We sell racing drones to people who fly through video goggles, and winter is coming, so we need a tiny whoop: a small quadcopter with propeller guards for living rooms, sports halls and calm gardens. It races in the 76 mm class (motor to motor, diagonally). Keep it within 115 mm square and 50 mm high, and under 50 g ready to fly. I want full-throttle lift of at least three and a half times its weight and about 3 minutes of mixed flying. It will hit walls all day and should bounce off instead of catching its blades.

Some things are fixed. Our pilots already own the packs: one high-voltage lithium cell, 3.8 V, 450 mAh, 60 x 17.5 x 7 mm, 13 g, with a short lead and a two-pin PH 2.0 plug. The camera is a 5 V analog one, 14 mm wide, with an M2 threaded hole in each side and a 10.2 mm lens rim whose face is 11 mm ahead of those holes. Pilots must be able to set it anywhere from level to 30 degrees up. Video goes out on 5.8 GHz, switchable from 25 mW up to 200 mW. The camera end has to take a 20 N knock from above or the side. The pack must stay put in a 100 g crash, sideways or nose first, and take 7 N on its end in a bad landing.

We have it built under contract, 50,000 a year, and we handle the returns ourselves. So a pilot should be able to change a propeller without tools, and our repair desk should be able to swap one motor without a soldering iron. Aim for a factory cost of about 45 dollars without the pack. How it's made and who makes it is up to you.

---

**1. What the brief means in newtons**

At the 50 g limit, three and a half times the weight is 0.050 × 9.81 × 3.5 / 4 = 0.43 N a rotor. I set the rotor at 0.44 N. I estimate the craft at 46 g, so it hovers on 0.11 N a rotor. In a 100 g crash the 13 g pack pushes with 13 N.

**2. The battery lead sets the propeller's size**

The 76 mm class puts neighbouring rotors 53.7 mm apart. The pack needs the centre line, and its lead has to run there too, clear of the blades.

- A 46 mm propeller fits the 115 mm square, but with the same clearances it leaves about 2 mm between the left and right blade shields. Two 1.5 mm wires need 3 mm.
- A 31 mm propeller leaves plenty of room. For equal thrust, ideal power rises as 41/31, or by a third, and that comes out of the flight time.
- At 40.8 mm about 7 mm remains, enough for the wires and, farther back, a 5.9 mm socket.

**3. Motors hang, and propellers wrap round them**

Upright motors would put the struts in the fast air below the rotors. Hung under the struts, they leave only slower inflow to cross them, and propellers come off downward once their blades are turned clear of the pack.

The blades pass over the pack's edges, so rotor height adds to craft height. Blades below the motor would push the pack down about 5 mm, to roughly 49 mm overall. Instead the hub is a cup round the 11 mm motor bell, with the blades beside it. Overall height stays near 44 mm.

**4. Torque without gears**

- **Need:** ideal power for 0.44 N through a 40.8 mm disc is 0.44^1.5 / √(2 × 1.2 × 0.00131) = 5.2 W. If half the shaft power is lost, 10.4 W at 35,000 rpm (3,665 rad/s) needs 2.8 mN m.
- **Supply:** at 15,000 rpm a volt the motor gives 0.64 mN m an ampere. That is 3.0 mN m at 5 A, after 0.3 A of idle current, and 1.7 mN m at 3 A.

So full throttle is for bursts. Direct drive just covers the need on paper, but the half lost is a guess: torque and thrust must be measured on a stand, and a shortfall needs a stronger motor. A gear stage would add mass and wear.

The stator has nine teeth and six 0.35 mm sheets. Sheets of 0.2 mm would cut eddy loss to about a third but need ten or eleven stampings a motor. The cost aim decides for 0.35 mm. Twelve magnets sit in a steel ring on an aluminium cap. The 1.5 mm shaft runs in two ball bearings 5.2 mm apart between centres. Flight thrust presses its collar on the lower bearing.

**5. One springy frame**

A stiff plate with separate guards needs extra fasteners and breaks at the joints. I choose a single polypropylene (PP) moulding: four guard rings, bridges, motor pads and battery cradle.

- Rings are channels open below, with walls about 1 mm thick.
- Their inner walls run on down as skirts, right round each ring, to the level of the pack's upper face. Without them the blade tips would run 1.75 mm below the rings, where a low edge could catch them. Closing the skirts all round costs about 1.1 g.
- Each ring has five struts of two spokes, 0.95 mm wide and 1.9 mm deep. The inboard slot widens to 3.8 mm, so the motor's 3.2 mm plug passes through its outer end.
- Everything draws up or down, so the mould needs no slides. That serves the cost aim.
- The rings reach 5 mm beyond the blade tips.

**6. The pack is the keel**

On top, the pack would take the camera's place. Underneath, it is also the landing skid.

- Inboard, the skirts come down to its upper face and back it out to both ends, with the cradle's fingers between them. It can't rock into the blades, little more than 1 mm above its edges.
- Two rubber bands hold it up.
- Four legs hold it sideways. Two share 13 N; at the leg tips that gives 6.5 × 2.8 / (3 × 1.3² / 6) = 22 MPa, against about 30 MPa yield for PP.
- A rib 2.8 mm deep stops it in front, and a heel with a ramp holds it behind.

**7. A floating board under a hard camera**

The gyro shares a craft with four rotors turning at 290 times a second in hover. The flight board therefore sits on four silicone grommets, on the common 26 mm square pattern turned diamond-wise. The canopy clears its plugs by about half a millimetre.

The canopy's bosses fit over the frame's posts, and four 1.4 mm screws cut about 4 mm of thread there. The camera sits in a PP pod between two cheeks. Two M2 screws clamp the tilt, and ears on the pod land on shelves at 0 and 35 degrees. A servo would add mass for a setting made on the ground.

**8. Power, video and wires**

- Four 5 A controllers plus electronics draw up to 21 A. As on other tiny whoops there is no fuse: the processor limits the current, and pulling the plug cuts everything. A shorted controller escapes the processor and can overheat board and pack, so the manual must tell pilots never to leave the craft alone with its pack plugged in, and to pull the plug at the first sign of heat. The hazard remains until the battery lead gets a fuse that carries 21 A and blows on a short; it isn't in the model yet.
- The video board stands on pins 2.5 mm above the flight board. It takes 0.4 A at 200 mW and the camera 0.1 A, from a 1 A, 5 V converter.
- Each motor's three twisted wires follow the inboard strut, enter under an arch in the canopy and plug into the board.
- The battery lead passes two gripping slots in the floor and runs back between the skirts to a socket held in ribs.
- The camera lead has slack for the tilt.
- Both aerials stand free over the tail.

**Making 50,000 craft and 200,000 motors**

- Frame, canopy and pod: moulded PP. The canopy needs two slides and the pod three.
- Propellers: moulded nylon, two of each hand.
- Laminations: progressive die, with pegs that lock the stack.
- Motor bases and bell caps: turned and milled 7075 aluminium. Flux rings: turned free-cutting steel.
- Shafts: headed, turned, hardened and ground 420 stainless steel.
- Boards: FR4, machine placed and reflowed.
- Bought: camera, bearings, magnets, wire, clips, screws, connectors, grommets and bands.

**Putting it together**

1. Bond each stack to its base, wind it and set the bearings.
2. Press shaft, cap and ring together, glue in the magnets and balance the bell. Fit it with washer and clip.
3. Pass each motor's plug through its strut and drive three M1.4 screws from above.
4. Solder the boards, add the grommets and lower them onto the posts. Press in the battery socket and plug in the motors.
5. Join camera, pod and canopy, then screw the canopy down and plug in the camera.
6. Press on the propellers, then fit the pack and bands.

To swap a motor, unplug the pack, pull the motor's propeller, unplug the camera, remove the canopy, unplug the motor's lead and take out three screws.

**Check against the brief**

- 76 mm class: met, 76 mm between diagonal motors.
- 115 mm square: met, 104.5 mm.
- 50 mm high: met, about 44 mm with the camera level, its highest setting.
- Under 50 g: not shown. I estimate 46 g with the pack, but the boards are modelled bare; their components' mass must be added.
- Lift of 3.5 times the weight: to be tested. 4 × 0.44 N against 0.45 N of weight is 3.9, but the thrust is an estimate.
- 3 minutes: to be tested. It allows an average of 0.45 × 60 / 3 = 9 A; flat out at 21 A the pack lasts 77 s.
- Bouncing off walls: to be tested. At walls and posts the rings touch first, and at low edges the skirts do: they end 7.8 mm above the ground and the blade tips 9.25 mm, so the skirts reach 9.25 − 7.8 = 1.45 mm below the tips. Near the hub the blades hang about 0.5 mm lower than the skirts, so an edge that just passes under a skirt can still touch them there. From below the blades stay open, so a finger or an edge that comes up under a ring can still reach them. Both gaps stay open: clear of the pack, the skirts must end below the blades' 7.25 mm, and the buyer must say whether the underside needs bars. PP turns brittle near freezing, so winter gardens call for an impact grade.
- Given camera: met, its 10.2 mm rim sits in a 10.4 mm hole.
- Given pack: not shown. Its 60 mm length has less than 0.1 mm of play, so the heel must move back to suit the longest pack.
- Tilt from level to 30 degrees: met, 0 to 35. Friction alone holds it, so a crash can shift it.
- 20 N knock: to be tested. The canopy is estimated to yield at about 21 N if the load is held, which is almost no margin, so the canopy needs thicker walls.
- Pack in a 100 g crash: to be tested. Sideways the legs see 22 MPa; the floor that carries them, the bands and the front stop must still be worked out before release.
- 7 N on the pack's end: to be tested. The load goes straight into the skirts.
- Propeller without tools: to be tested. I expect about 33 N, and 46 N at the tightest, which is a firm pull and also loads the small bearings. If that exceeds the upper bearing's static rating, the hub's grip must be eased.
- Motor swap without soldering: met, by a plug and three screws.
- Video power, 25 to 200 mW: to be tested, with radio approval.
- 45 dollars: not costed; a priced parts list must settle it. The slide-free frame mould and the thicker laminations serve it.

The open motors can pick up grit in gardens; whether they need shields is a question for the buyer. The plugs carry more than their catalogue's steady current and can overheat, so the processor also cuts back long bursts. Its limits must be found before release by measuring the plugs' temperature; that may cost some full throttle. The flight board's temperature at lasting full throttle must be measured on the first craft.

design.py (build123d, millimetres) builds the pieces and their assembly, and ends with product, the parts list, where each made piece names the folder of its shop programs. Part 1 of 2:

FILE: design.py
import functools
import math

from build123d import *


# ---- Layout: z up, the nose toward -y, the floor under the battery bands
WHEELBASE = 76
ARM = WHEELBASE / 2 / math.sqrt(2)
CORNERS = [(-1, -1), (1, -1), (-1, 1), (1, 1)]
ROTORS = [(sx * ARM, sy * ARM) for sx, sy in CORNERS]
BOARD_PATTERN = 26  # whoop flight boards: 25.5 to 26 square, set diamond-wise
POST_R = BOARD_PATTERN / math.sqrt(2)
POSTS = [(POST_R, 0), (0, POST_R), (-POST_R, 0), (0, -POST_R)]
DRAFT = 1
LEAD_IN, LEAD_TAPER = 0.3, 0.07  # fits start with a chamfer this long: at 45 degrees, or only this deep on thin metal walls
UP = (Align.CENTER, Align.CENTER, Align.MIN)
DOWN = (Align.CENTER, Align.CENTER, Align.MAX)

# ---- Frame
WALL = 0.9
RING_BORE_R, RING_R, RING_Z = 22.2, 25.4, 11
RING_LEAN, RING_EDGE_R, BORE_EDGE_R = 6, 2.2, 0.6
DECK_Z, DOME_Z, DOME_R = 16.2, 16.45, 1000
BRIDGE_SIDE, BRIDGE_FRONT, BRIDGE_BLEND = 34.3, 42, 2.5
BRIDGE_REAR = 35
SLOT_Y, SLOT_L, SLOT_W = 35.5, 6, 3.2
STRUTS, STRUT_DEPTH, ARCH_RISE = 5, 1.9, 3.9
SPOKE_W = 0.95
PIP_AT, PIP_L, PIP_W = 9.4, 1.8, 0.25  # an ejector pad on each spoke's outer side: place along the slot, length, how far it stands out
GAP_IN, GAP_OUT = (8.7, 1.1), (20.2, 1.5)  # ends of the slot between twin spokes: distance from the rotor, radius
STRUT_SWEEP = 11  # the slot's inner end lags its outer end by this angle
PAD_R, PAD_BLEND, PAD_Z, PAD_TOP = 6.4, 0.9, 17.1, 19.1
DISH_R, DISH_Z, PAD_HOLE = 4.9, 18.7, 4.2
DIMPLE_AT, DIMPLE_D, DIMPLE_DEPTH = 3.4, 1.9, 0.25
MOTOR_PCD, SMALL_CLEAR = 6.6, 1.6  # 08xx motor mount: three M1.4 on 6.6
LEAD_ANGLE, FIRST_SCREW = -20, 60  # the motor's lead from the inboard direction, and its first screw from the lead
NEST_D, NEST_H, NEST_PLAY, NEST_PEG = 11, 0.7, 0.08, (4.3, 1.2)  # a rim under the pad centres the motor and two pegs (radius, diameter) clock it
LEAD_GAP_R, LEAD_NOTCH_W, LEAD_NOTCH_Z = 1.9, 3.7, 14.8  # the inboard slot is wider: its last 5 mm pass the motor's plug
KEEPERS, KEEPER_L, KEEPER_W = [(4.4, 1), (7, -1)], 2, 0.4  # lips that keep the lead in its strut: place along the slot, side
RIB_W, RIB_Z = 0.8, 13  # channels and ribs under the rings
WELL_R, WELL_REACH, TUB_R, TUB_TIP_R = 23.15, 23.5, 20, 6.1  # board well
TUB_Z, FLOOR_X = 10, 15.2
POST_D, POST_TOP, POST_FOOT_D, POST_FOOT_Z = 2.8, 18.1, 4.4, 13.4
PILOT_D, PILOT_DEPTH = 1.1, 4.6
LEG_X, LEG_Y, LEG_T, LEG_L, LEG_Z = 9, 11.8, 1.3, 3, 5
BRACE_X, LEDGE_Y = 12.4, 5  # a web and a ledge of the floor brace each leg against the well's wall
SEAT_Z, SEAT_T = 7.8, 1  # battery seat
FINGER_IN, FINGER_OUT, FINGER_END, FINGER_LIP = 4.5, 9, 4.6, 0.8  # the bands hook over four fingers
LEAD_SLOT_X, LEAD_SLOT_W, LEAD_SLOT_END = 2.4, 1.4, 16  # slots in the floor pinch the battery's wires
STOP_FOOT, STOP_END, HEEL_Z = 1.5, 4.5, 6.4  # the skirts step down past the battery's ends: to a stop in front, to a heel with a ramp behind
HOLDER_Y, HOLDER_LIP, HOLDER_PLAY = 28, 0.5, 0.1  # three ribs under the rear bridge hold the battery socket from here on

# ---- Canopy. Walls: z, radius of the flanks about the rotors, reach of nose and tail, reach of the side feet
CANOPY = [(16.2, 22.3, 24.3, 24.0), (19.2, 22.8, 22.8, 22.8), (22.5, 24.3, 20.3, 20.3), (26.5, 26.5, 17, 17), (31, 28.7, 14, 14), (35, 30.1, 12, 12)]
CANOPY_WALL, RIDGE_R = 1.25, 0.9
SPINE = [(25, 18.7), (22.3, 19.3), (18.4, 20.6), (15, 22.3), (12.4, 24.1), (9.7, 26.4), (7.2, 29), (5, 32), (3.2, 35.5)]  # tongue: y, z
FLANK = [(25, 18.7), (22.3, 19.3), (18.4, 20.4), (14.3, 22.1), (12, 24.1), (10.8, 26.5), (10.2, 29.5), (9.9, 32.5), (9.8, 35.5)]  # side: x, z
ROOM_X, ROOM_Y, ROOM_TOP = 9.7, 4.4, 27.5
SHELF_W, SHELF_L = 0.85, 10  # inside each cheek, the stop for the tilt
CHEEK_X, CHEEK_T, CHEEK_TOP_R, CHEEK_SLOPE, SADDLE_Y, SADDLE_L = 8, 1.5, 3.7, 40, 12.5, 6
PIVOT_Z, PIVOT_CLEAR = 30.7, 2.2
SILL_X, WINDOW_Z, WINDOW_W, WINDOW_TOP_R, WINDOW_CORNER = 14.3, 22.2, 11.4, 1.9, 0.6
LEAD_ARCH_R, LEAD_ARCH_Z = 11, 17.9
RECESS_D, RECESS_Z, RECESS_EDGE_R = 2.9, 19.1, 0.3
BOSS_D, BOSS_Z, BOSS_BORE = 4.6, 17.4, 2.8  # the bosses go over the posts' tips and press the grommets
CLEARING_Z, CLEARING_W, CLEARING_WALL = 19.6, 12.4, 0.7  # half a millimetre round the plugs, so that the board floats
CHEEK_LEAD = 1  # the cheeks' tops flare over this height to take the pod

# ---- Pod, about the pivot with the lens along -y. Rows: y, half width, top, bottom, height of the widest line
POD = [(-11.5, 6.4, 6.4, -6.4, 0), (-10.4, 7.1, 7.3, -6.8, 0.3), (-8.8, 8.0, 8.5, -7.3, 0.9), (-6.5, 8.9, 9.9, -7.7, 1.9),
       (-3.8, 9.5, 11.2, -8.0, 3.0), (-0.5, 9.8, 12.3, -8.2, 4.2), (3, 10.0, 13.0, -8.4, 5.0), (6.5, 10.1, 13.3, -8.5, 5.4),
       (10.5, 10.2, 13.4, -8.6, 5.6)]
POD_ROOM = [(-10.2, 6.0, 6.2, -5.9, 0.3), (-8.5, 7.1, 7.6, -6.5, 0.9), (-6.3, 8.0, 9.0, -6.9, 1.9), (-3.7, 8.7, 10.3, -7.2, 3.0),
            (-0.5, 9.0, 11.4, -7.4, 4.2), (3, 9.2, 12.2, -7.6, 5.0), (6.5, 9.3, 12.5, -7.7, 5.4), (11, 9.4, 12.6, -7.8, 5.6)]
POD_EDGE = [(-8.3, -9), (-7.6, -2), (-5, 3), (0, 5.6), (5.5, 8), (9.5, 14)]  # the hood's lower edge, from chin to tail: y, z
LENS_BORE, NOSE_R = 10.4, 0.5
SCOOP_PATH, SCOOP_R, SCOOP_BLEND = [(-11, 7.2), (-2.5, 10.25), (12, 13.4)], 16, 2.5
VENT_Y, VENT_W, VENT_L, VENT_R = 2.8, 4.8, 6.2, 2
EAR_BACK = 4  # up to here the ears' roots fill the hood's sides
EAR_R, EAR_T, EAR_TOP, EAR_FRONT, EAR_HEEL, EAR_DRAFT = 1.9, 0.9, 10.5, 9.5, 5, 0.7  # two ears lie between camera and cheeks
TILT, TILT_MOST = 30, 35

# ---- Camera: 14 mm "nano" size
CAMERA_W, CAMERA_FRONT, CAMERA_BACK, CAMERA_CORNER = 14, 3, 3, 1.8
BARREL_D, LENS_D, LENS_FROM, LENS_FACE = 8, 10.2, 7.8, 11
BEZEL_D, BEZEL_DEPTH, GLASS_D, GLASS_RISE = 6, 0.6, 2.6, 0.4
CAMERA_THREAD = 3  # M2 brass inserts in its sides
CAMERA_SOCKET_Z = 1.5  # a three-pin socket on its back

# ---- Propeller. Rows: radius, angle and height of the leading edge, angle and height of the trailing edge, thickness
BLADE = [(6.1, 15, 13.3, -37, 7.5, 1.0), (9, 21, 13.1, -28, 7.7, 0.9), (12, 19.5, 12.5, -21, 8.0, 0.85),
         (15, 15.5, 11.7, -15, 8.4, 0.8), (18, 10, 10.9, -9, 9.0, 0.75), (20.4, 5, 10.5, -5, 9.5, 0.7)]
BLADES, CAMBER, BLADE_EDGE, BLADE_NOSE = 4, 0.06, 0.5, 0.2
HUB_D, HUB_BORE, HUB_Z, HUB_TOP, HUB_FLOOR, HUB_DRAFT = 13.2, 11.1, 7.1, 13.7, 1, 1
HUB_BOSS_D, HUB_HOLE_D, HUB_HOLE_PCD = 3.6, 2, 7.4  # hub floor
PROP_GRIP, PROP_BAND = 0.07, 0.035  # tight on the plain shaft over the bore's whole band, also when the nylon is damp and warm; it goes on and off by hand
BLADE_AT = [29, 157, -20, -17]
SPIN = [1, -1, -1, 1]  # anticlockwise from above is +1

# ---- Motor 0802, 9 teeth and 12 magnets, hanging under its pad. Its lead leaves along +x
BASE_T, BASE_D, LUG_R, LUG_BLEND = 1.5, 5.6, 1.3, 1.1  # three-lugged flange
SHOULDER_D, TUBE_D, TUBE_BORE, TUBE_Z = 5.1, 4.7, 3.3, 10.7
BEARING_D, BEARING_W, BEARING_SPLIT, BEARING_SEAT = 4, 1.2, 2.3, 4.02  # 681X: 1.5 x 4 x 1.2, set in retaining compound
SCREW_D, SCREW_PITCH = 1.4, 0.3
TEETH, STATOR_D, STATOR_BORE, STACK_TOP = 9, 8.3, 4.76, 13.25
SHEETS, SHEET_T = 6, 0.35
YOKE_R, TOOTH_W, SHOE_R, SLOT_MOUTH = 2.9, 0.9, 3.8, 0.6
LOCKS, LOCK_R, LOCK_D, LOCK_H = 3, 2.85, 0.35, 0.15  # half-sheared pegs lock each sheet into the next, so that the slots line up
COIL_W, COIL_END, COIL_OVER, COIL_EDGE = 2.05, 3.65, 0.55, 0.5
LEAD_Z, TAIL_D, TAIL_END, SLEEVE_D, SLEEVE_FROM, SLEEVE_TO = 16.05, 1.6, 6, 2, 4.4, 7.6
BELL_D, BELL_BORE, BELL_TOP, AIR_GAP = 11, 9.7, 13.7, 0.15
MAGNETS, MAGNET_W, GLUE = 12, 2, 0.02
CAP_Z, CAP_LIP, CAP_T, CAP_BORE, RING_GRIP = 9.4, 0.3, 0.8, 1.5, 0.02  # the flux ring is pressed on the cap
CAP_TOP, CAP_HUB_D, CAP_HUB_Z = CAP_Z + CAP_T, 3.2, 8.7
COMB_BORE, COMB_H = 8.9, 0.6  # twelve teeth on the cap's rim space the magnets
VENTS, VENT_D, VENT_PCD = 6, 2, 6.2
SHAFT_D, SHAFT_PLAY, SHAFT_Z, SHAFT_TOP, SHAFT_CHAMFER = 1.5, 0.005, 6.6, 18.4, 0.1
KNURL_D, COLLAR_D = 1.55, 2.3  # a straight knurl drives the cap; the collar stops its press and bears on the lower bearing
WASHER_D, WASHER_T, GROOVE_D, GROOVE_W, CLIP_D, CLIP_T = 2.3, 0.2, 1.2, 0.4, 3.2, 0.3  # E-clip: DIN 6799, size 1.2
KV, CELL_VOLTS, IDLE_AMPS, RATED_AMPS, PEAK_AMPS = 15000, 3.8, 0.3, 3, 5
FULL_RPM, FULL_THRUST = 35000, 0.44  # with its propeller on a full cell; newtons. It hovers at half that speed

# ---- Miniature screws to JCIS 10-70: head diameter, head height, length
MOTOR_SCREW, CANOPY_SCREW, PIVOT_SCREW = (2.5, 0.5, 3), (2.5, 0.8, 5), (3.5, 0.6, 5)
PIVOT_D, PIVOT_PITCH = 2, 0.4

# ---- Boards and what is soldered to them
BOARD_Z, BOARD_T, BOARD_FLANK, BOARD_REACH = 14.9, 1, 23.7, 22.5
BOARD_TOP = BOARD_Z + BOARD_T
GROMMET_D, GROMMET_WAIST, GROMMET_SQUEEZE = 5, 3.8, 0.2  # squeezed by this at each end and on its post
VIDEO_W, VIDEO_L, VIDEO_T, VIDEO_CORNER = 14.2, 19, 0.8, 1
HEADER_X, HEADER_PITCH, HEADER_H, HEADER_PIN, HEADER_HOLE = 6, 1.27, 2.5, 0.45, 0.65
VIDEO_Z = BOARD_TOP + HEADER_H
BATTERY_PADS, BATTERY_HOLE = [(-LEAD_SLOT_X, 13.2), (LEAD_SLOT_X, 13.2)], 1.6
CAMERA_PADS, WIRE_HOLE = [(-1.8, -12.8), (0, -12.8), (1.8, -12.8)], 0.6
AERIAL_PAD, COAX_PADS = (5.6, 11.6), [(-3, 8.1), (-4.6, 8.1)]  # the coaxial aerial's core and braid

# ---- Sockets and plugs of motors and camera: 1.25 mm three-pin, upright (Molex PicoBlade 53047 and 51021)
SOCKET_X, SOCKET_Y, SOCKET_W, SOCKET_L, SOCKET_H, SOCKET_WALL = 12.1, 2.8, 3.2, 5.5, 4.2, 0.45
PIN_PITCH, PIN_OFFSET, PIN_D, PIN_HOLE = 1.25, 0.45, 0.4, 0.5
PLUG_DEPTH, PLUG_HEAD, PLUG_GRIP, PLUG_POCKET = 3.2, 1.4, 0.03, (1.7, 0.9, 1.2)
KEY_W, KEY_H = 0.4, 0.25  # two ribs on one side of the plug key it
PLUG_TOP = BOARD_TOP + SOCKET_H + PLUG_HEAD

# ---- Battery: 1S 450 mAh, under two bands
BATTERY_W, BATTERY_L, BATTERY_H, BATTERY_EDGE = 17.5, 60, 7, 1.5
BAND_Y, BAND_W, BAND_T, BAND_BITE = 7.1, 2.5, 0.9, 0.1
BATTERY_MID = SEAT_Z - BATTERY_H / 2
PIGTAIL_X, PIGTAIL_Z = 5.7, 2.2  # the pack's short lead leaves one corner of its end
# JST PH two-pin: the socket on the craft's lead, and the plug on the pack's, with its flange and key
POWER_SOCKET, POWER_SOCKET_WALL, POWER_PITCH, POWER_PIN_Z = (5.9, 6, 4.5), 0.6, 2, 1.7
POWER_PLUG_L, POWER_PLUG_IN, POWER_FLANGE, POWER_KEY = 6.9, 4.9, (5.8, 0.9, 4.5), (1, 0.3)
POWER_MOUTH = HOLDER_Y + POWER_SOCKET[1]

# ---- Wires
PHASE_WIRE, TWIST_R, TWIST_PITCH = 0.7, 0.42, 9
LEAD_WAY = [(TAIL_END, LEAD_ANGLE, LEAD_Z), (8.2, -18, 16.1), (11, -8.5, 16.4), (15, -3.2, 16.8), (19, -0.5, 16.7), (23, 0.5, 16.9)]  # about the rotor: radius, angle, z
CAMERA_WIRE, POWER_WIRE, AERIAL_WIRE, COAX = 0.8, 1.5, 0.6, 1.1
RED_WIRE = "#d0202a plastic"

HEAD = Location((0, 0, PIVOT_Z), (-TILT, 0, 0))
CAMERA_SOCKET = Location(Plane((0, CAMERA_BACK, CAMERA_SOCKET_Z), x_dir=(0, 0, 1), z_dir=(0, 1, 0)))


def rod(d, z0, z1, mode=Mode.ADD):
    """A cylinder on the z axis of each current location."""
    with Locations((0, 0, z0)):
        Cylinder(d / 2, z1 - z0, align=UP, mode=mode)


def drafted(d, z0, z1, mode=Mode.ADD):
    """The same, narrowing upward by the draft."""
    with Locations((0, 0, z0)):
        Cone(d / 2, d / 2 - (z1 - z0) * math.tan(math.radians(DRAFT)), z1 - z0, align=UP, mode=mode)


def turned(profile, mode=Mode.ADD):
    """A body of revolution about the z axis of each current location, from corners of radius and height."""
    add(Solid.revolve(Face(Wire.make_polygon([(r, 0, z) for r, z in profile])), 360, Axis.Z), mode=mode)


def polar(r, angle, z=0):
    return Vector(r * math.cos(math.radians(angle)), r * math.sin(math.radians(angle)), z)


def inboard(corner):
    """The direction from a rotor to the craft's centre."""
    return math.degrees(math.atan2(-corner[1], -corner[0]))


def hand(corner):
    """+1 where a ring is as drawn, -1 where it is the mirror image."""
    return corner[0] * corner[1]


def star(z, flank, nose, side):
    """A four-armed outline between the rotors: hollow flanks that run into round tips."""
    def tangent(reach):
        tip = (ARM ** 2 + (ARM - reach) ** 2 - flank ** 2) / (2 * (flank - ARM + reach))
        share = tip / (tip + flank)
        return share * ARM, reach - tip + share * (ARM - reach + tip)
    (x0, y0), (y1, x1) = tangent(nose), tangent(side)
    with BuildSketch(Plane.XY.offset(z)) as outline:
        with BuildLine():
            for s in (1, -1):
                ThreePointArc((s * x1, -s * y1), (s * side, 0), (s * x1, s * y1))
                RadiusArc((s * x1, s * y1), (s * x0, s * y0), flank)
                ThreePointArc((s * x0, s * y0), (0, s * nose), (-s * x0, s * y0))
                RadiusArc((-s * x0, s * y0), (-s * x1, s * y1), flank)
        make_face()
    return outline.sketch


def dome(top, radius, reach):
    """What lies under a shallow spherical crown about the z axis."""
    with BuildPart() as crown:
        with BuildSketch(Plane.XZ):
            with BuildLine():
                rim = (reach, top - radius + math.sqrt(radius ** 2 - reach ** 2))
                RadiusArc((0, top), rim, radius)
                Polyline(rim, (reach, -5), (0, -5), (0, top))
            make_face()
        revolve(axis=Axis.Z)
    return crown.part


@functools.cache
def deck(inset):
    """Rings and bridges as one filled slab with a rounded edge, less a wall of that thickness."""
    with BuildPart() as slab:
        with BuildSketch(Plane.XY.offset(RING_Z)) as outline:
            with Locations(*ROTORS):
                Circle(RING_R - inset)
            with Locations((0, (BRIDGE_REAR - BRIDGE_FRONT) / 2)):
                Rectangle(2 * (BRIDGE_SIDE - inset), BRIDGE_FRONT + BRIDGE_REAR - 2 * inset)
            fillet([v for v in outline.vertices() if max(abs(v.X), abs(v.Y)) < ARM + RING_BORE_R], BRIDGE_BLEND + inset)
        extrude(amount=DOME_Z + 1 - RING_Z, taper=RING_LEAN)
        add(dome(DOME_Z - inset, DOME_R, WHEELBASE), mode=Mode.INTERSECT)
        fillet(slab.faces().filter_by(GeomType.SPHERE).edges().filter_by(lambda e: min(math.hypot(v.X, v.Y) for v in e.vertices()) > POST_R), RING_EDGE_R - inset)
    return slab.part


def on_deck(reach, drop):
    """The plane of a circle about a rotor on the domed deck, lowered by drop. It leans outward, toward -x."""
    lean = math.degrees(math.asin(WHEELBASE / 2 / DOME_R))
    return Location((0, 0, DOME_Z - ((WHEELBASE / 2) ** 2 + reach ** 2) / (2 * DOME_R) - drop), (0, -lean, 0))


def arch(drop):
    """The crown of one ring's struts, lowered by drop."""
    reach = RING_BORE_R + 0.4
    radius = (reach ** 2 + ARCH_RISE ** 2) / (2 * ARCH_RISE)
    return dome(ARCH_RISE, radius, reach + 0.5).moved(on_deck(reach, drop))


def ring_bore(corner, top):
    """The drafted bore of one ring."""
    grow = math.tan(math.radians(DRAFT))
    place = Plane((corner[0] * ARM, corner[1] * ARM, LEG_Z - 1), x_dir=polar(1, inboard(corner) + 180))
    return Solid.make_cone(RING_BORE_R + grow * (DECK_Z - LEG_Z + 1), RING_BORE_R + grow * (DECK_Z - top), top - LEG_Z + 1, place)


@functools.cache
def bore_edge():
    """What rounds the top edge of a ring's bore."""
    with BuildPart() as edge:
        with BuildSketch(Plane.XZ):
            with BuildLine():
                turn = CenterArc((RING_BORE_R + BORE_EDGE_R - 0.04, 0.04 - BORE_EDGE_R), BORE_EDGE_R, 90, 90)
                Polyline(turn @ 1, (0, (turn @ 1).Y), (0, 1), ((turn @ 0).X, 1), turn @ 0)
            make_face()
        revolve(axis=Axis.Z)
    return edge.part.moved(on_deck(RING_BORE_R, 0))


def strut_line():
    """The inboard strut's middle line: its place at the slot's inner end, and the slot's length."""
    inner, outer = polar(GAP_IN[0], -STRUT_SWEEP), polar(GAP_OUT[0], 0)
    run = outer - inner
    return Location(inner, math.degrees(math.atan2(run.Y, run.X))), run.length


def motor_nest():
    """Under the pad: a rim round the motor's three lugs, open toward +x for its lead, and a peg at each side of the far lug."""
    bore, low, (peg_r, peg_d) = MOTOR_PCD / 2 + LUG_R + NEST_PLAY, PAD_Z - NEST_H, NEST_PEG
    reach = LUG_R + NEST_PLAY + peg_d / 2
    aside = math.degrees(math.acos((peg_r ** 2 + (MOTOR_PCD / 2) ** 2 - reach ** 2) / (peg_r * MOTOR_PCD)))
    with BuildPart() as nest:
        turned([(bore, PAD_Z), (bore, low + LEAD_IN), (bore + LEAD_IN, low), (NEST_D / 2, low), (NEST_D / 2, PAD_Z)])
        with Locations(polar(peg_r, 180 - aside), polar(peg_r, 180 + aside)):
            turned([(0, PAD_Z), (0, low), (peg_d / 2 - LEAD_IN, low), (peg_d / 2, low + LEAD_IN), (peg_d / 2, PAD_Z)])
        with Locations((NEST_D / 2, 0, PAD_Z)):
            Box(NEST_D / 2, SLEEVE_D + 2 * LEAD_IN, NEST_H, align=DOWN, mode=Mode.SUBTRACT)
    return nest.part


@functools.cache
def spider():
    """Pad and struts of one ring, about its rotor; the inboard strut ends on +x."""
    place, length = strut_line()
    half = lambda x, end: GAP_IN[1] + (end - GAP_IN[1]) * x / length
    taper = lambda x0, x1, end, more=0: [(x, side * (half(x, end) + more)) for x, side in ((x0, -1), (x1, -1), (x1, 1), (x0, 1))]
    struts = [(Rot(Z=k * 360 / STRUTS) * place, GAP_OUT[1] if k else LEAD_GAP_R) for k in range(STRUTS)]
    with BuildSketch() as plan:
        for at, end in struts:
            with Locations(at):
                Polygon(*taper(-5, length + 4, end, SPOKE_W), align=None)
                Polygon(*taper(PIP_AT - PIP_L / 2, PIP_AT + PIP_L / 2, end, SPOKE_W + PIP_W), align=None)
        Circle(PAD_R)
        Circle(RING_BORE_R + 0.7, mode=Mode.INTERSECT)
        fillet([v for v in plan.vertices() if math.hypot(v.X, v.Y) < GAP_IN[0]], PAD_BLEND)
        for at, end in struts[1:]:
            with Locations(at):
                Circle(GAP_IN[1], mode=Mode.SUBTRACT)
                Polygon(*taper(0, length, end), align=None, mode=Mode.SUBTRACT)
                with Locations((length, 0)):
                    Circle(end, mode=Mode.SUBTRACT)
        # the inboard slot runs out for the motor's lead, and has two lips
        with Locations(place):
            Circle(GAP_IN[1], mode=Mode.SUBTRACT)
            Polygon(*taper(0, length + 4, LEAD_GAP_R), align=None, mode=Mode.SUBTRACT)
            with Locations(*[(x, side * half(x, LEAD_GAP_R)) for x, side in KEEPERS]):
                Rectangle(KEEPER_L, 2 * KEEPER_W)
    with BuildPart() as part:
        extrude(plan.sketch, amount=PAD_TOP)
        add(arch(0), mode=Mode.INTERSECT)
        add(arch(STRUT_DEPTH), mode=Mode.SUBTRACT)
        rod(2 * PAD_R - 0.4, PAD_Z, DISH_Z - 0.3)
        rod(2 * PAD_R - 0.4, PAD_Z - 1, PAD_Z, Mode.SUBTRACT)
        add(motor_nest(), rotation=(0, 0, LEAD_ANGLE))
        rod(2 * DISH_R, DISH_Z, PAD_TOP, Mode.SUBTRACT)
        rod(PAD_HOLE, PAD_Z, PAD_TOP, Mode.SUBTRACT)
        with PolarLocations(MOTOR_PCD / 2, 3, LEAD_ANGLE + FIRST_SCREW):
            rod(SMALL_CLEAR, PAD_Z, PAD_TOP, Mode.SUBTRACT)
        with Locations(polar(DIMPLE_AT, LEAD_ANGLE)):
            rod(DIMPLE_D, DISH_Z - DIMPLE_DEPTH, PAD_TOP, Mode.SUBTRACT)
            rod(DIMPLE_D / 3, DISH_Z - DIMPLE_DEPTH, DISH_Z)
    return part.part


@functools.cache
def well():
    """The room for the flight board, open above and below."""
    with BuildPart() as room:
        extrude(star(TUB_Z, WELL_R, WELL_REACH, WELL_REACH), amount=DOME_Z + 1 - TUB_Z, taper=-DRAFT)
    return room.part


def tub_plan(z):
    with BuildSketch(Plane.XY.offset(z)) as plan:
        Circle(TUB_R)
        with Locations(*POSTS):
            Circle(TUB_TIP_R)
    return plan.sketch


def bridge_ribs(top):
    """Ribs from skirt to skirt: the battery's stop in front; behind, one at each end of the battery socket and one that grips it."""
    ribs = [(-BATTERY_L / 2 - WALL, LEG_Z), (HOLDER_Y - WALL, SEAT_Z), ((HOLDER_Y + POWER_MOUTH - WALL) / 2, SEAT_Z), (POWER_MOUTH, SEAT_Z)]
    with BuildPart() as part:
        with BuildSketch(Plane.YZ):
            for y, foot in ribs:
                grow = (top - foot) * math.tan(math.radians(DRAFT / 2))
                Polygon((y, foot), (y + WALL, foot), (y + WALL + grow, top), (y - grow, top), align=None)
        extrude(amount=LEG_X, both=True)
    return part.part


def skirts():
    """The rings' walls, drawn down right round to the battery's seat: they guard the blade tips, back the battery from end to end, and shield its lead."""
    end, start = BATTERY_L / 2, LEG_Y - SEAT_T
    lean = (SEAT_Z - LEG_Z) * math.tan(math.radians(DRAFT))
    with BuildPart() as part:
        with BuildSketch(Plane.YZ):
            Polygon((-end - STOP_END, RING_Z), (-end - STOP_FOOT, LEG_Z), (-end - 2 * lean, LEG_Z), (-end - lean, SEAT_Z), (-start, SEAT_Z), (lean - start, RING_Z), align=None)
            Polygon((start - lean, RING_Z), (start, SEAT_Z), (end + lean, SEAT_Z), (end + 2 * lean, HEEL_Z), (end + WALL, HEEL_Z),
                    (POWER_MOUTH, SEAT_Z), (POWER_MOUTH + WALL / 2, SEAT_Z), (POWER_MOUTH + WALL / 2, RING_Z), align=None)
        extrude(amount=ARM, both=True)
        # right round each ring they end level with the battery's upper face, below the blade tips
        with Locations((0, 0, SEAT_Z)):
            Box(4 * ARM, 4 * ARM, RING_Z - SEAT_Z, align=UP)
        with BuildSketch(Plane.XY.offset(RING_Z)):
            with Locations(*ROTORS):
                Circle(RING_BORE_R + WALL + 0.1)
        extrude(amount=LEG_Z - RING_Z, taper=DRAFT, mode=Mode.INTERSECT)
    return part.part


def socket_room():
    """The room for the battery socket, its wires and its plug, open below."""
    w, length, h = POWER_SOCKET
    rooms = [(POWER_PITCH + POWER_WIRE + 2 * HOLDER_PLAY, HOLDER_Y - 2 * WALL, HOLDER_Y, POWER_PIN_Z + POWER_WIRE / 2 + HOLDER_PLAY),
             (w - PLUG_GRIP, HOLDER_Y, POWER_MOUTH, h), (w - 2 * HOLDER_LIP, POWER_MOUTH, POWER_MOUTH + 2 * WALL, h - HOLDER_LIP),
             (w + 2 * HOLDER_PLAY, BRIDGE_REAR, BRIDGE_REAR + length, h + HOLDER_PLAY)]
    with BuildPart() as room:
        for width, y0, y1, high in rooms:
            with BuildSketch(Plane.XZ.offset(-y0)):
                side = [(width / 2 + LEAD_IN, SEAT_Z), (width / 2, SEAT_Z + LEAD_IN), (width / 2, SEAT_Z + high)]
                Polygon(*side, *[(-x, z) for x, z in reversed(side)], align=None)
            extrude(amount=y0 - y1)
    return room.part


@functools.cache
def channels():
    """The hollow under rings and bridges, between its ribs."""
    high = DOME_Z - RING_Z
    with BuildPart() as room:
        add(deck(WALL))
        with BuildSketch(Plane.XY.offset(RING_Z)):
            with Locations(*ROTORS):
                Circle(RING_BORE_R + WALL + 0.1)
            with Locations((0, -SLOT_Y)):
                SlotOverall(SLOT_L + 2 * WALL, SLOT_W + 2 * WALL, rotation=90)
        extrude(amount=high, taper=-DRAFT, mode=Mode.SUBTRACT)
        extrude(tub_plan(RING_Z), amount=high, taper=-DRAFT, mode=Mode.SUBTRACT)
        with BuildSketch(Plane.XY.offset(RIB_Z)):
            for corner, centre in zip(CORNERS, ROTORS):
                with Locations(centre), PolarLocations(RING_BORE_R + 1.6, 3, inboard(corner) + 72, 72 * 3):
                    Rectangle(3, RIB_W)
        extrude(amount=high, mode=Mode.SUBTRACT)
        add(bridge_ribs(DECK_Z), mode=Mode.SUBTRACT)
    return room.part


def lead_notches(top):
    """The inboard struts' slots run on through the ring into the well."""
    place, length = strut_line()
    with BuildPart() as notch:
        with Locations(place), Locations((length + 3, 0, LEAD_NOTCH_Z)):
            Box(4, LEAD_NOTCH_W, top - LEAD_NOTCH_Z, align=UP)
    both = {1: notch.part, -1: mirror(notch.part, Plane.XZ, mode=Mode.PRIVATE)}
    return [both[hand(corner)].moved(Location(centre, inboard(corner))) for corner, centre in zip(CORNERS, ROTORS)]


def patches(z, x0, x1, y0, y1):
    """Four rectangles, one in each quarter."""
    with BuildSketch(Plane.XY.offset(z)) as plan:
        with GridLocations(x0 + x1, y0 + y1, 2, 2):
            Rectangle(x1 - x0, y1 - y0)
    return plan.sketch


def cradle():
    """The battery's cradle: at each corner a braced leg, a rib, and a finger with a lip for the band."""
    with BuildPart() as part:
        leg = (LEG_X, LEG_X + LEG_T, LEG_Y - LEG_L, LEG_Y)
        with BuildSketch(Plane.XZ.offset(LEG_Y - LEG_L)):
            Polygon((LEG_X, SEAT_Z), (LEG_X + LEG_T, SEAT_Z), (BRACE_X, TUB_Z), (LEG_X, TUB_Z), align=None)
            mirror(about=Plane.YZ)
        extrude(amount=WALL)
        mirror(about=Plane.XZ)
        extrude(patches(SEAT_Z, *leg), amount=TUB_Z + WALL / 2 - SEAT_Z)
        extrude(patches(SEAT_Z, *leg), amount=LEG_Z - SEAT_Z, taper=2 * DRAFT)
        extrude(patches(SEAT_Z, LEAD_SLOT_X + LEAD_SLOT_W / 2, LEG_X, LEG_Y - SEAT_T, LEG_Y), amount=TUB_Z + WALL / 2 - SEAT_Z)
        extrude(patches(SEAT_Z, FINGER_IN, FINGER_OUT, FINGER_END, LEG_Y), amount=SEAT_T)
        extrude(patches(SEAT_Z, FINGER_IN, FINGER_OUT, FINGER_END, FINGER_END + FINGER_LIP), amount=SEAT_T + FINGER_LIP)
    return part.part


def posts():
    """Four posts for the grommets and the canopy's screws; their tips locate the canopy."""
    with BuildPart() as part:
        with Locations(*POSTS):
            drafted(POST_FOOT_D, TUB_Z, POST_FOOT_Z)
            drafted(POST_D, POST_FOOT_Z, POST_TOP)
        chamfer(part.edges().group_by(Axis.Z)[-1], LEAD_IN)
        with Locations(*POSTS):
            rod(PILOT_D, POST_TOP - PILOT_DEPTH, POST_TOP, Mode.SUBTRACT)
    return part.part


@functools.cache
def make_frame():
    with BuildPart() as frame:
        # rings and bridges, hollow below, round the board's well
        add(deck(0))
        split(bisect_by=Plane.XY.offset(DECK_Z), keep=Keep.BOTTOM)
        add(channels(), mode=Mode.SUBTRACT)
        extrude(tub_plan(RING_Z), amount=TUB_Z - RING_Z)
        add([skirts(), bridge_ribs(RING_Z)])
        add([well(), socket_room()], mode=Mode.SUBTRACT)
        with BuildSketch(Plane.XY.offset(TUB_Z)):
            Circle(TUB_R - 0.3)
            with Locations(*POSTS):
                Circle(TUB_TIP_R - 0.3)
            Rectangle(2 * LEG_X, 2 * (LEG_Y - SEAT_T), mode=Mode.SUBTRACT)
            ledge = [(LEG_X + LEG_T, LEG_L - LEG_Y), (FLOOR_X, -LEDGE_Y), (FLOOR_X, LEDGE_Y), (LEG_X + LEG_T, LEG_Y - LEG_L)]
            Polygon(*ledge, *[(-x, -y) for x, y in ledge], align=None, mode=Mode.SUBTRACT)
            Rectangle(2 * LEAD_SLOT_X, 2 * LEG_Y, mode=Mode.SUBTRACT)
            with GridLocations(2 * LEAD_SLOT_X, 0, 2, 1):
                SlotOverall(2 * LEAD_SLOT_END, LEAD_SLOT_W, rotation=90, mode=Mode.SUBTRACT)
        extrude(amount=WALL)
        add([ring_bore(corner, DOME_Z + 1) for corner in CORNERS], mode=Mode.SUBTRACT)
        add([bore_edge().moved(Location(centre, inboard(corner))) for corner, centre in zip(CORNERS, ROTORS)], mode=Mode.SUBTRACT)
        # arched struts and motor pads
        with BuildPart(mode=Mode.PRIVATE) as spiders:
            add(spider().moved(Location(ROTORS[0], inboard(CORNERS[0]))))
            mirror(about=Plane.YZ)
            mirror(about=Plane.XZ)
        add(spiders.part)
        # a notch for each motor lead, and the slot in the front bridge
        add(lead_notches(PAD_TOP), mode=Mode.SUBTRACT)
        with BuildSketch(Plane.XY.offset(RING_Z)):
            with Locations((0, -SLOT_Y)):
                SlotOverall(SLOT_L - 0.2, SLOT_W - 0.2, rotation=90)
        extrude(amount=DOME_Z - RING_Z, taper=-DRAFT, mode=Mode.SUBTRACT)
        add([posts(), cradle()])
        with Locations(*POSTS):
            drafted(POST_FOOT_D - 2 * WALL, TUB_Z, POST_FOOT_Z - WALL, Mode.SUBTRACT)
    return frame.part


def gable(plane, curve, inset):
    """A tent between a curve and its mirror image, drawn on that plane, less a wall of that thickness."""
    line = Edge.make_spline([Vector(*p) for p in curve])
    side = [line @ t + (line % t).cross(Vector(0, 0, -1)) * inset for t in (k / 10 for k in range(11))] if inset else [Vector(*p) for p in curve]
    other = [Vector(-p.X, p.Y) for p in side]
    with BuildPart() as tent:
        with BuildSketch(plane):
            with BuildLine():
                Spline(side)
                Line(side[-1], other[-1])
                Spline(other)
                Polyline(other[0], (other[0].X, TUB_Z), (side[0].X, TUB_Z), side[0])
            make_face()
        extrude(amount=ARM, both=True)
    return tent.part


@functools.cache
def canopy_room():
    """The inside of the canopy, round its four screw bosses, with a clearing for the plugs under each sill."""
    inside = lambda walls: [star(z - 0.3, flank + wall, nose - wall, side - wall) for (z, flank, nose, side), wall in zip(CANOPY[:-1], walls)]
    with BuildPart() as clearing:
        with BuildSketch(Plane.YZ):
            side = [(CLEARING_W / 2, CLEARING_Z), (CLEARING_W / 2, PLUG_TOP - 0.3), (WINDOW_W / 2, WINDOW_Z)]
            Polygon(*side, *[(-y, z) for y, z in reversed(side)], align=None)
        extrude(amount=SILL_X, both=True)
        loft([star(z, flank + CLEARING_WALL, nose, side) for z, flank, nose, side in CANOPY[:-1]], mode=Mode.INTERSECT)
    with BuildPart() as room:
        # the rim is thinner, to stay clear of the board's edge
        loft(inside([WALL, *[CANOPY_WALL] * len(CANOPY)]))
        add(gable(Plane.YZ, SPINE, CANOPY_WALL), mode=Mode.INTERSECT)
        add(gable(Plane.XZ, FLANK, CANOPY_WALL), mode=Mode.INTERSECT)
        split(bisect_by=Plane.XY.offset(ROOM_TOP), keep=Keep.BOTTOM)
        with Locations(*POSTS):
            turned([(BOSS_BORE / 2 + LEAD_IN, BOSS_Z), (BOSS_D / 2, BOSS_Z), (BOSS_D / 2, WINDOW_Z + 1), (0, WINDOW_Z + 1),
                    (0, POST_TOP), (BOSS_BORE / 2, POST_TOP), (BOSS_BORE / 2, BOSS_Z + LEAD_IN)], Mode.SUBTRACT)
        add(clearing.part)
        # the windows open into it up to its ceiling
        with BuildSketch(Plane.XY.offset(WINDOW_Z)):
            RectangleRounded(2 * ROOM_X, 2 * ROOM_Y, WINDOW_CORNER)
        extrude(amount=ROOM_TOP - WINDOW_Z, taper=DRAFT)
    return room.part


def lead_arches(reach):
    """The arches in the canopy's edge under which the motor leads enter."""
    return [Solid.make_cylinder(LEAD_ARCH_R, reach, Plane(polar(10, angle, LEAD_ARCH_Z - LEAD_ARCH_R), x_dir=(0, 0, -1), z_dir=polar(1, angle)))
            for angle in range(45, 360, 90)]


def cheek_window(side, reach):
    """The window in one cheek, whose top is the pivot screw's recess, and the pivot hole."""
    with BuildPart() as window:
        with BuildSketch(Plane.YZ.offset(side * (CHEEK_X + CHEEK_T))):
            with BuildLine():
                crown = CenterArc((0, PIVOT_Z), WINDOW_TOP_R, 25, 130)
                Polyline(crown @ 1, (-WINDOW_W / 2, WINDOW_Z), (WINDOW_W / 2, WINDOW_Z), crown @ 0)
            make_face()
        extrude(amount=reach, dir=(side, 0, 0))
        with BuildSketch(Plane.YZ.offset(side * CHEEK_X)):
            with Locations((0, PIVOT_Z)):
                Circle(PIVOT_CLEAR / 2)
        extrude(amount=CHEEK_T, dir=(side, 0, 0))
    return window.part


def is_ridge(part, edge):
    """Whether two sloping faces meet at an angle along this edge."""
    faces = [f for f in part.faces() if any(edge.is_same(e) for e in f.edges())]
    a, b = (f.normal_at(edge @ 0.5) for f in faces)
    return all(f.geom_type != GeomType.PLANE for f in faces) and a.get_angle(b) > 5


def saddle():
    """The opening between the cheeks, less the two shelves. It has the ears' width at their lower edge."""
    half = CHEEK_X - (PIVOT_Z - EAR_R - WINDOW_Z) * math.tan(math.radians(DRAFT / 2))
    shelf_z = PIVOT_Z - EAR_R - SHELF_L / 2 * math.tan(math.radians(EAR_DRAFT))
    with BuildPart() as opening:
        with BuildSketch(Plane.XY.offset(WINDOW_Z)):
            with Locations((0, SADDLE_Y - SADDLE_L), (0, SADDLE_L - SADDLE_Y)):
                Ellipse(half, SADDLE_L)
            Rectangle(2 * half, 2 * (SADDLE_Y - SADDLE_L))
        extrude(amount=PIVOT_Z + CHEEK_TOP_R + 1 - WINDOW_Z, taper=-DRAFT / 2)
        with BuildSketch(Plane.XY.offset(PIVOT_Z + CHEEK_TOP_R - CHEEK_LEAD)):
            Rectangle(2 * CHEEK_X, SHELF_L)
        extrude(amount=2 * CHEEK_LEAD, taper=-25)
        with Locations((CHEEK_X, 0, shelf_z), (-CHEEK_X, 0, shelf_z)):
            Box(2 * SHELF_W, SHELF_L, shelf_z - ROOM_TOP + 1, align=DOWN, mode=Mode.SUBTRACT)
    return opening.part


@functools.cache
def canopy_skin():
    """The canopy as a solid, with its saddle and screw holes."""
    with BuildPart() as canopy:
        loft([star(*row) for row in CANOPY])
        add(gable(Plane.YZ, SPINE, 0), mode=Mode.INTERSECT)
        add(gable(Plane.XZ, FLANK, 0), mode=Mode.INTERSECT)
        fillet(canopy.edges().filter_by(lambda e: is_ridge(canopy.part, e)), RIDGE_R)
        # round tops on the cheeks
        with BuildSketch(Plane.YZ):
            with BuildLine():
                crown = CenterArc((0, PIVOT_Z), CHEEK_TOP_R, 90 - CHEEK_SLOPE, 2 * CHEEK_SLOPE)
                left, right = crown @ 1 + crown % 1 * 8, crown @ 0 - crown % 0 * 8
                Polyline(crown @ 1, left, (left.X, 2 * PIVOT_Z), (right.X, 2 * PIVOT_Z), right, crown @ 0)
            make_face()
        extrude(amount=SILL_X, both=True, mode=Mode.SUBTRACT)
        # the saddle in which the camera swings
        add(saddle(), mode=Mode.SUBTRACT)
        with Locations(*POSTS):
            rod(RECESS_D, RECESS_Z, WINDOW_Z + 1, Mode.SUBTRACT)
        fillet(canopy.edges(Select.NEW).filter_by(lambda e: e.center().Z > RECESS_Z + 0.1), RECESS_EDGE_R)
        with Locations(*POSTS):
            rod(SMALL_CLEAR, POST_TOP - 0.5, RECESS_Z, Mode.SUBTRACT)
    return canopy.part


@functools.cache
def make_canopy():
    with BuildPart() as canopy:
        add(canopy_skin())
        add(canopy_room(), mode=Mode.SUBTRACT)
        add([cheek_window(side, 10) for side in (1, -1)], mode=Mode.SUBTRACT)
        add(lead_arches(12), mode=Mode.SUBTRACT)
    return canopy.part


def egg(y, half, top, bottom, mid):
    """A section of the pod: two half ellipses that meet at its widest line."""
    with BuildSketch(Plane.XZ.offset(-y)) as outline:
        with BuildLine():
            turns = [math.radians(a) for a in range(-90, 270, 30)]
            Spline([(half * math.cos(t), mid + math.sin(t) * (top - mid if math.sin(t) > 0 else mid - bottom)) for t in turns], periodic=True)
        make_face()
    return outline.sketch


def scoop(drop):
    """The dish in the pod's top, lowered by drop: an arc swung along an arc."""
    path = Edge.make_three_point_arc(*[(0, y, z - drop) for y, z in SCOOP_PATH])
    with BuildPart() as tool:
        with BuildSketch(Plane(path @ 0, x_dir=(1, 0, 0), z_dir=-(path % 0))):
            with BuildLine():
                half = CHEEK_X
                rise = SCOOP_R - math.sqrt(SCOOP_R ** 2 - half ** 2)
                ThreePointArc((-half, rise), (0, 0), (half, rise))
                Polyline((half, rise), (half, 5), (-half, 5), (-half, rise))
            make_face()
        sweep(path=path)
    return tool.part


@functools.cache
def pod_room():
    """The inside of the pod, between the roots of its ears."""
    with BuildPart() as room:
        loft([egg(*row) for row in POD_ROOM])
        add(scoop(WALL), mode=Mode.SUBTRACT)
        with Locations((0, EAR_BACK)), GridLocations(2 * CAMERA_W + EAR_T, 0, 2, 1):
            Box(CAMERA_W, 2 * CAMERA_W, 2 * CAMERA_W, align=(Align.CENTER, Align.MAX, Align.CENTER), mode=Mode.SUBTRACT)
    return room.part


def pod_underside(reach):
    """All that lies under and behind the hood's edge."""
    with BuildPart() as below:
        with BuildSketch(Plane.YZ):
            with BuildLine():
                chin, tail = POD_EDGE[0], POD_EDGE[-1]
                Spline(POD_EDGE)
                Polyline(tail, (tail[0], reach), (reach, reach), (reach, -reach), (chin[0], -reach), chin)
            make_face()
        extrude(amount=reach, both=True)
    return below.part


def pod_vent(reach):
    with BuildPart() as vent:
        with BuildSketch(Plane.XY.offset(CAMERA_W / 2 + 2)):
            with Locations((0, VENT_Y)):
                RectangleRounded(VENT_W, VENT_L, VENT_R)
        extrude(amount=reach)
    return vent.part

def pod_ears():
    """Two flat ears from the hood down to the pivot, each with a boss that rubs on its cheek. Their lower edges land on the shelves at the ends of the tilt."""
    slope = math.tan(math.radians(EAR_DRAFT))
    inner = lambda y: (CAMERA_W / 2 + slope * (y + CAMERA_FRONT), y)
    outer = lambda y: (CAMERA_W / 2 + EAR_T - slope * y, y)
    rise = TILT_MOST - EAR_DRAFT
    instep, arch_end = polar(EAR_R, EAR_DRAFT - 90), polar(EAR_R, rise - 90)
    toe, heel = instep - polar(EAR_FRONT, EAR_DRAFT), arch_end + polar(EAR_HEEL, rise)
    with BuildPart() as ear:
        with BuildSketch(Plane.YZ):
            with BuildLine():
                RadiusArc(arch_end, instep, EAR_R)
                Polyline(instep, toe, (toe.X, EAR_TOP), (EAR_BACK, EAR_TOP), heel, arch_end)
            make_face()
        extrude(amount=2 * CHEEK_X)
        with BuildSketch():
            Polygon(inner(toe.X - 1), outer(toe.X - 1), outer(heel.X + 1), inner(heel.X + 1), align=None)
        extrude(amount=CAMERA_W, both=True, mode=Mode.INTERSECT)
        with Locations(Plane.YZ):
            rod(2 * EAR_R - 0.2, CAMERA_W / 2 + EAR_T / 2, CHEEK_X)
        mirror(about=Plane.YZ)
    return ear.part


def pivot_pins(reach):
    return [Solid.make_cylinder(PIVOT_CLEAR / 2, reach, Plane((side * (CAMERA_W / 2 - 0.5), 0, 0), z_dir=(side, 0, 0))) for side in (1, -1)]


@functools.cache
def pod_skin():
    """The pod as a solid, with its lens hole and dished top."""
    with BuildPart() as skin:
        loft([egg(*row) for row in POD])
        with Locations(Plane.XZ):
            rod(LENS_BORE, LENS_FACE - 1.5, LENS_FACE + 1, Mode.SUBTRACT)
        fillet(skin.faces().sort_by(Axis.Y)[0].edges(), NOSE_R)
        add(scoop(0), mode=Mode.SUBTRACT)
        fillet(skin.edges(Select.NEW).filter_by(lambda e: e.center().Y < POD[-1][0] - 0.1), SCOOP_BLEND)
    return skin.part


@functools.cache
def make_pod():
    with BuildPart() as hollow:
        add([pod_room(), pod_underside(20)])
        add(pod_ears(), mode=Mode.SUBTRACT)
    with BuildPart() as pod:
        add(pod_skin())
        add(hollow.part, mode=Mode.SUBTRACT)
        add([pod_vent(10), *pivot_pins(2)], mode=Mode.SUBTRACT)
    return pod.part


def blade_line(row):
    """A blade's camber line: leading edge, trailing edge, its middle, and the normal there."""
    r, lead_angle, lead_z, trail_angle, trail_z, _ = row
    lead, trail = polar(r, lead_angle, lead_z), polar(r, trail_angle, trail_z)
    chord = lead - trail
    normal = chord.cross(Vector(0, 0, 1)).cross(chord).normalized()
    return lead, trail, (lead + trail) / 2 + normal * (CAMBER * chord.length), normal


def blade_section(row):
    """A cambered section with a rounded leading edge."""
    lead, trail, middle, normal = blade_line(row)
    half, thick = Vector(0, 0, BLADE_EDGE / 2), normal * (row[5] / 2)
    front = lead + Vector(trail.X - lead.X, trail.Y - lead.Y).normalized() * BLADE_NOSE
    return Face(Wire([Edge.make_three_point_arc(front - half, lead, front + half), Edge.make_three_point_arc(front + half, middle + thick, trail + half),
                      Edge.make_line(trail + half, trail - half), Edge.make_three_point_arc(trail - half, middle - thick, front - half)]))


def under_blade():
    """What lies under one blade's camber line, outside the hub's narrow cone; its flanks lean 3 degrees."""
    def section(row):
        lead, trail, middle, _ = blade_line(row)
        out, floor = Vector(lead.X - trail.X, lead.Y - trail.Y).normalized(), HUB_Z - 1
        a, b = lead + out * 0.1, trail - out * 0.1
        foot = lambda p, way: Vector(p.X, p.Y, floor) + out * (way * (p.Z - floor) * math.tan(math.radians(3)))
        corners = [b, foot(b, -1), foot(a, 1), a]
        return Face(Wire([Edge.make_three_point_arc(a, middle, b), *(Edge.make_line(p, q) for p, q in zip(corners, corners[1:]))]))
    with BuildPart() as ramp:
        loft([section(row) for row in (*BLADE[:-1], (BLADE[-1][0] + 0.1, *BLADE[-1][1:]))])
        with BuildSketch(Plane.XY.offset(HUB_TOP + 1)):
            Circle(HUB_D / 2 - 0.02)
        extrude(amount=HUB_Z - HUB_TOP - 3, taper=HUB_DRAFT, mode=Mode.SUBTRACT)
    return ramp.part


@functools.cache
def make_propeller_ccw():
    with BuildPart() as blade:
        loft([blade_section(row) for row in BLADE])
    with BuildPart() as propeller:
        # the hub widens downward, but narrows under the blades
        with BuildSketch(Plane.XY.offset(HUB_TOP)):
            Circle(HUB_D / 2)
        extrude(amount=HUB_Z - HUB_TOP, taper=-HUB_DRAFT)
        ramp = under_blade()
        with PolarLocations(0, BLADES):
            add(ramp, mode=Mode.SUBTRACT)
            add(blade.part)
        with BuildSketch(Plane.XY.offset(HUB_Z + HUB_FLOOR)):
            Circle(HUB_BORE / 2)
        extrude(amount=HUB_TOP - HUB_Z, taper=-HUB_DRAFT, mode=Mode.SUBTRACT)
        rod(HUB_BOSS_D, SHAFT_Z, CAP_HUB_Z)
        rod(SHAFT_D - SHAFT_PLAY - PROP_GRIP, SHAFT_Z, CAP_HUB_Z, Mode.SUBTRACT)
        chamfer(propeller.edges().filter_by(GeomType.CIRCLE).filter_by(lambda e: e.radius < 1).sort_by(Axis.Z)[-1], LEAD_IN)
        with PolarLocations(HUB_HOLE_PCD / 2, 2):
            rod(HUB_HOLE_D, HUB_Z, CAP_Z, Mode.SUBTRACT)
    return propeller.part


@functools.cache
def make_propeller_cw():
    with BuildPart() as propeller:
        add(mirror(make_propeller_ccw(), Plane.XZ, mode=Mode.PRIVATE))
    return propeller.part


@functools.cache
def make_camera():
    with BuildPart() as camera:
        with BuildSketch(Plane.XZ.offset(-CAMERA_BACK)):
            RectangleRounded(CAMERA_W, CAMERA_W, CAMERA_CORNER)
        extrude(amount=CAMERA_BACK + CAMERA_FRONT)
        with Locations(Plane.XZ):
            rod(BARREL_D, CAMERA_FRONT, LENS_FROM)
            rod(LENS_D, LENS_FROM, LENS_FACE)
        chamfer(camera.edges().sort_by(Axis.Y)[0], 0.3)
        with Locations(Plane.XZ.offset(LENS_FACE - BEZEL_DEPTH)):
            Cone(BEZEL_D / 2 - BEZEL_DEPTH, BEZEL_D / 2, BEZEL_DEPTH, align=UP, mode=Mode.SUBTRACT)
        with Locations(Plane.YZ.offset(CAMERA_W / 2), Plane.ZY.offset(CAMERA_W / 2)):
            Hole(PIVOT_D / 2, CAMERA_THREAD)
        add(socket_shell().moved(CAMERA_SOCKET))
    return camera.part


@functools.cache
def make_lens():
    """The camera's front glass."""
    with BuildPart() as lens:
        with BuildSketch(Plane.XZ):
            with BuildLine():
                SagittaArc((0, GLASS_RISE), (GLASS_D / 2, 0), GLASS_RISE / 4)
                Polyline((GLASS_D / 2, 0), (0, 0), (0, GLASS_RISE))
            make_face()
        revolve(axis=Axis.Z)
    return lens.part


def flange_plan():
    """The motor base's flange: a hub with three lugs."""
    with BuildSketch() as plan:
        Circle(BASE_D / 2)
        with PolarLocations(MOTOR_PCD / 2, 3, FIRST_SCREW):
            Circle(LUG_R)
        fillet([v for v in plan.vertices() if abs(math.hypot(v.X, v.Y) - BASE_D / 2) < 1e-4 and abs(v.Y) > 0.1], LUG_BLEND)
    return plan.sketch


@functools.cache
def make_motor_base():
    seat, tube_r = BEARING_SEAT / 2, TUBE_D / 2
    with BuildPart() as base:
        with BuildSketch(Plane.XY.offset(PAD_Z)):
            add(flange_plan())
        extrude(amount=-BASE_T)
        rod(SHOULDER_D, STACK_TOP, PAD_Z - BASE_T)
        turned([(0, TUBE_Z), (tube_r - LEAD_TAPER, TUBE_Z), (tube_r, TUBE_Z + LEAD_IN), (tube_r, STACK_TOP), (0, STACK_TOP)])
        # a bearing seat at each end
        for mouth, way in ((TUBE_Z, 1), (PAD_Z, -1)):
            turned([(0, mouth), (seat + LEAD_TAPER, mouth), (seat, mouth + way * LEAD_IN), (seat, mouth + way * BEARING_W), (0, mouth + way * BEARING_W)], Mode.SUBTRACT)
        rod(TUBE_BORE, TUBE_Z, PAD_Z, Mode.SUBTRACT)
        with PolarLocations(MOTOR_PCD / 2, 3, FIRST_SCREW):
            rod(SCREW_D, PAD_Z - BASE_T, PAD_Z, Mode.SUBTRACT)
    return base.part


def slot_outline(reach):
    """One winding slot, about +x, with its mouth open out to reach."""
    half = 180 / TEETH
    flank = lambda r: half - math.degrees(math.asin(TOOTH_W / 2 / r))
    mouth = math.degrees(math.asin(SLOT_MOUTH / 2 / SHOE_R))
    upper = [polar(YOKE_R, flank(YOKE_R)), polar(SHOE_R, flank(SHOE_R)), polar(SHOE_R, mouth), Vector(reach, SLOT_MOUTH / 2)]
    return [(p.X, -p.Y) for p in upper] + [(p.X, p.Y) for p in reversed(upper)]


@functools.cache
def make_lamination():
    with BuildPart() as sheet:
        with BuildSketch():
            Circle(STATOR_D / 2)
            Circle(STATOR_BORE / 2, mode=Mode.SUBTRACT)
            with PolarLocations(0, TEETH, 180 / TEETH):
                Polygon(*slot_outline(STATOR_D), align=None, mode=Mode.SUBTRACT)
        extrude(amount=SHEET_T)
        with PolarLocations(LOCK_R, LOCKS):
            rod(LOCK_D, -LOCK_H, 0)
            rod(LOCK_D, SHEET_T - LOCK_H, SHEET_T, Mode.SUBTRACT)
    return sheet.part


@functools.cache
def make_winding():
    """Nine coils, the ring of wire that links them, and the tail to which the lead is soldered."""
    stack = SHEETS * SHEET_T
    top = STACK_TOP + COIL_OVER
    with BuildPart() as coil:
        with BuildSketch(Plane.YZ.offset(YOKE_R)):
            with Locations((0, STACK_TOP - stack / 2)):
                RectangleRounded(COIL_W, stack + 2 * COIL_OVER, COIL_EDGE + 0.2)
                Rectangle(TOOTH_W, stack, mode=Mode.SUBTRACT)
        extrude(amount=COIL_END - YOKE_R)
    with BuildPart() as winding:
        rod(2 * YOKE_R + 0.5, STACK_TOP + 0.1, top - 0.1)
        rod(SHOULDER_D + 0.1, STACK_TOP, top, Mode.SUBTRACT)
        with PolarLocations(0, TEETH):
            add(coil.part)
        with PolarLocations(LOCK_R, LOCKS):
            rod(LOCK_D, STACK_TOP - stack - LOCK_H, STACK_TOP - stack, Mode.SUBTRACT)
        with Locations((COIL_END - 0.25, 0)):
            rod(TOOTH_W, top - 0.2, LEAD_Z)
        with Locations(Plane.YZ.offset(BASE_D / 2)), Locations((0, LEAD_Z)):
            rod(TAIL_D, 0.05, TAIL_END - BASE_D / 2)
    return winding.part


def tube(outside, inside, z0, z1):
    with BuildPart() as part:
        rod(outside, z0, z1)
        rod(inside, z0, z1, Mode.SUBTRACT)
    return part.part


@functools.cache
def make_sleeve():
    return tube(SLEEVE_D, TAIL_D, 0, SLEEVE_TO - SLEEVE_FROM)


@functools.cache
def make_bearing_outer():
    """Outer ring and ball row as one."""
    with BuildPart() as ring:
        add(tube(BEARING_D, BEARING_SPLIT + 0.1, 0, BEARING_W))
        add(tube(BEARING_D, BEARING_SPLIT - 0.3, BEARING_W / 3, 2 * BEARING_W / 3))
        rod(TUBE_BORE, 0, 0.1, Mode.SUBTRACT)
        rod(TUBE_BORE, BEARING_W - 0.1, BEARING_W, Mode.SUBTRACT)
    return ring.part


@functools.cache
def make_bearing_inner():
    with BuildPart() as ring:
        add(tube(BEARING_SPLIT, SHAFT_D, 0, BEARING_W))
        add(tube(BEARING_D, BEARING_SPLIT - 0.36, BEARING_W / 3 - 0.02, 2 * BEARING_W / 3 + 0.02), mode=Mode.SUBTRACT)
    return ring.part


@functools.cache
def make_bell_cap():
    spigot, comb, bore = (BELL_BORE + RING_GRIP) / 2, CAP_TOP + COMB_H, CAP_BORE / 2
    with BuildPart() as cap:
        turned([(bore, CAP_HUB_Z), (CAP_HUB_D / 2, CAP_HUB_Z), (CAP_HUB_D / 2, CAP_Z), (BELL_D / 2, CAP_Z), (BELL_D / 2, CAP_Z + CAP_LIP),
                (spigot, CAP_Z + CAP_LIP), (spigot, comb - LEAD_IN), (spigot - LEAD_TAPER, comb), (COMB_BORE / 2, comb), (COMB_BORE / 2, CAP_TOP),
                (bore + SHAFT_CHAMFER, CAP_TOP), (bore, CAP_TOP - SHAFT_CHAMFER)])
        # a slot through the rim for each magnet
        with BuildSketch(Plane.XY.offset(CAP_TOP)):
            with PolarLocations(BELL_BORE / 2, MAGNETS):
                Rectangle(BELL_BORE - STATOR_D, MAGNET_W + 2 * GLUE)
        extrude(amount=COMB_H, mode=Mode.SUBTRACT)
        with PolarLocations(VENT_PCD / 2, VENTS):
            rod(VENT_D, CAP_Z, CAP_TOP, Mode.SUBTRACT)
    return cap.part


@functools.cache
def make_flux_ring():
    low, bore = CAP_Z + CAP_LIP, BELL_BORE / 2
    with BuildPart() as ring:
        turned([(bore + LEAD_TAPER, low), (BELL_D / 2, low), (BELL_D / 2, BELL_TOP), (bore, BELL_TOP), (bore, low + LEAD_IN)])
    return ring.part


@functools.cache
def make_magnet():
    with BuildPart() as magnet:
        with BuildSketch(Plane.XY.offset(CAP_TOP)):
            Circle(BELL_BORE / 2 - GLUE)
            Circle(STATOR_D / 2 + AIR_GAP, mode=Mode.SUBTRACT)
            Rectangle(BELL_D, MAGNET_W, align=(Align.MIN, Align.CENTER), mode=Mode.INTERSECT)
        extrude(amount=BELL_TOP - CAP_TOP)
    return magnet.part


@functools.cache
def make_shaft():
    r = (SHAFT_D - SHAFT_PLAY) / 2
    with BuildPart() as shaft:
        turned([(0, SHAFT_Z), (r - SHAFT_CHAMFER, SHAFT_Z), (r, SHAFT_Z + LEAD_IN), (r, SHAFT_TOP - LEAD_IN), (r - SHAFT_CHAMFER, SHAFT_TOP), (0, SHAFT_TOP)])
        rod(KNURL_D, CAP_HUB_Z, CAP_TOP)
        rod(COLLAR_D, CAP_TOP, TUBE_Z)
        add(tube(CLIP_D, GROOVE_D, PAD_Z + WASHER_T, PAD_Z + WASHER_T + GROOVE_W), mode=Mode.SUBTRACT)
    return shaft.part


@functools.cache
def make_washer():
    return tube(WASHER_D, SHAFT_D + 0.05, 0, WASHER_T)


@functools.cache
def make_clip():
    with BuildPart() as clip:
        add(tube(CLIP_D, GROOVE_D, 0, CLIP_T))
        Box(CLIP_D, GROOVE_D - 0.15, CLIP_T, align=(Align.MIN, Align.CENTER, Align.MIN), mode=Mode.SUBTRACT)
    return clip.part


def screw(d, head_d, head_h, length):
    """A miniature pan head screw with a cross recess."""
    with BuildPart() as part:
        rod(head_d, 0, head_h)
        fillet(part.edges().sort_by(Axis.Z)[-1], head_h / 2)
        rod(d, -length, 0)
        with BuildSketch(Plane.XY.offset(head_h)):
            Rectangle(0.62 * head_d, 0.15 * head_d)
            Rectangle(0.15 * head_d, 0.62 * head_d)
        extrude(amount=-0.75 * head_h, mode=Mode.SUBTRACT)
    return part.part


@functools.cache
def make_motor_screw():
    return screw(SCREW_D, *MOTOR_SCREW)


@functools.cache
def make_canopy_screw():
    return screw(SCREW_D, *CANOPY_SCREW)


@functools.cache
def make_pivot_screw():
    return screw(PIVOT_D, *PIVOT_SCREW)


def socket_pins(corner):
    return [(corner[0] * (SOCKET_X + PIN_OFFSET), corner[1] * (SOCKET_Y + k * PIN_PITCH)) for k in (-1, 0, 1)]


def header_pins(side):
    return [(side * HEADER_X, k * HEADER_PITCH) for k in (1, 0, -1)]
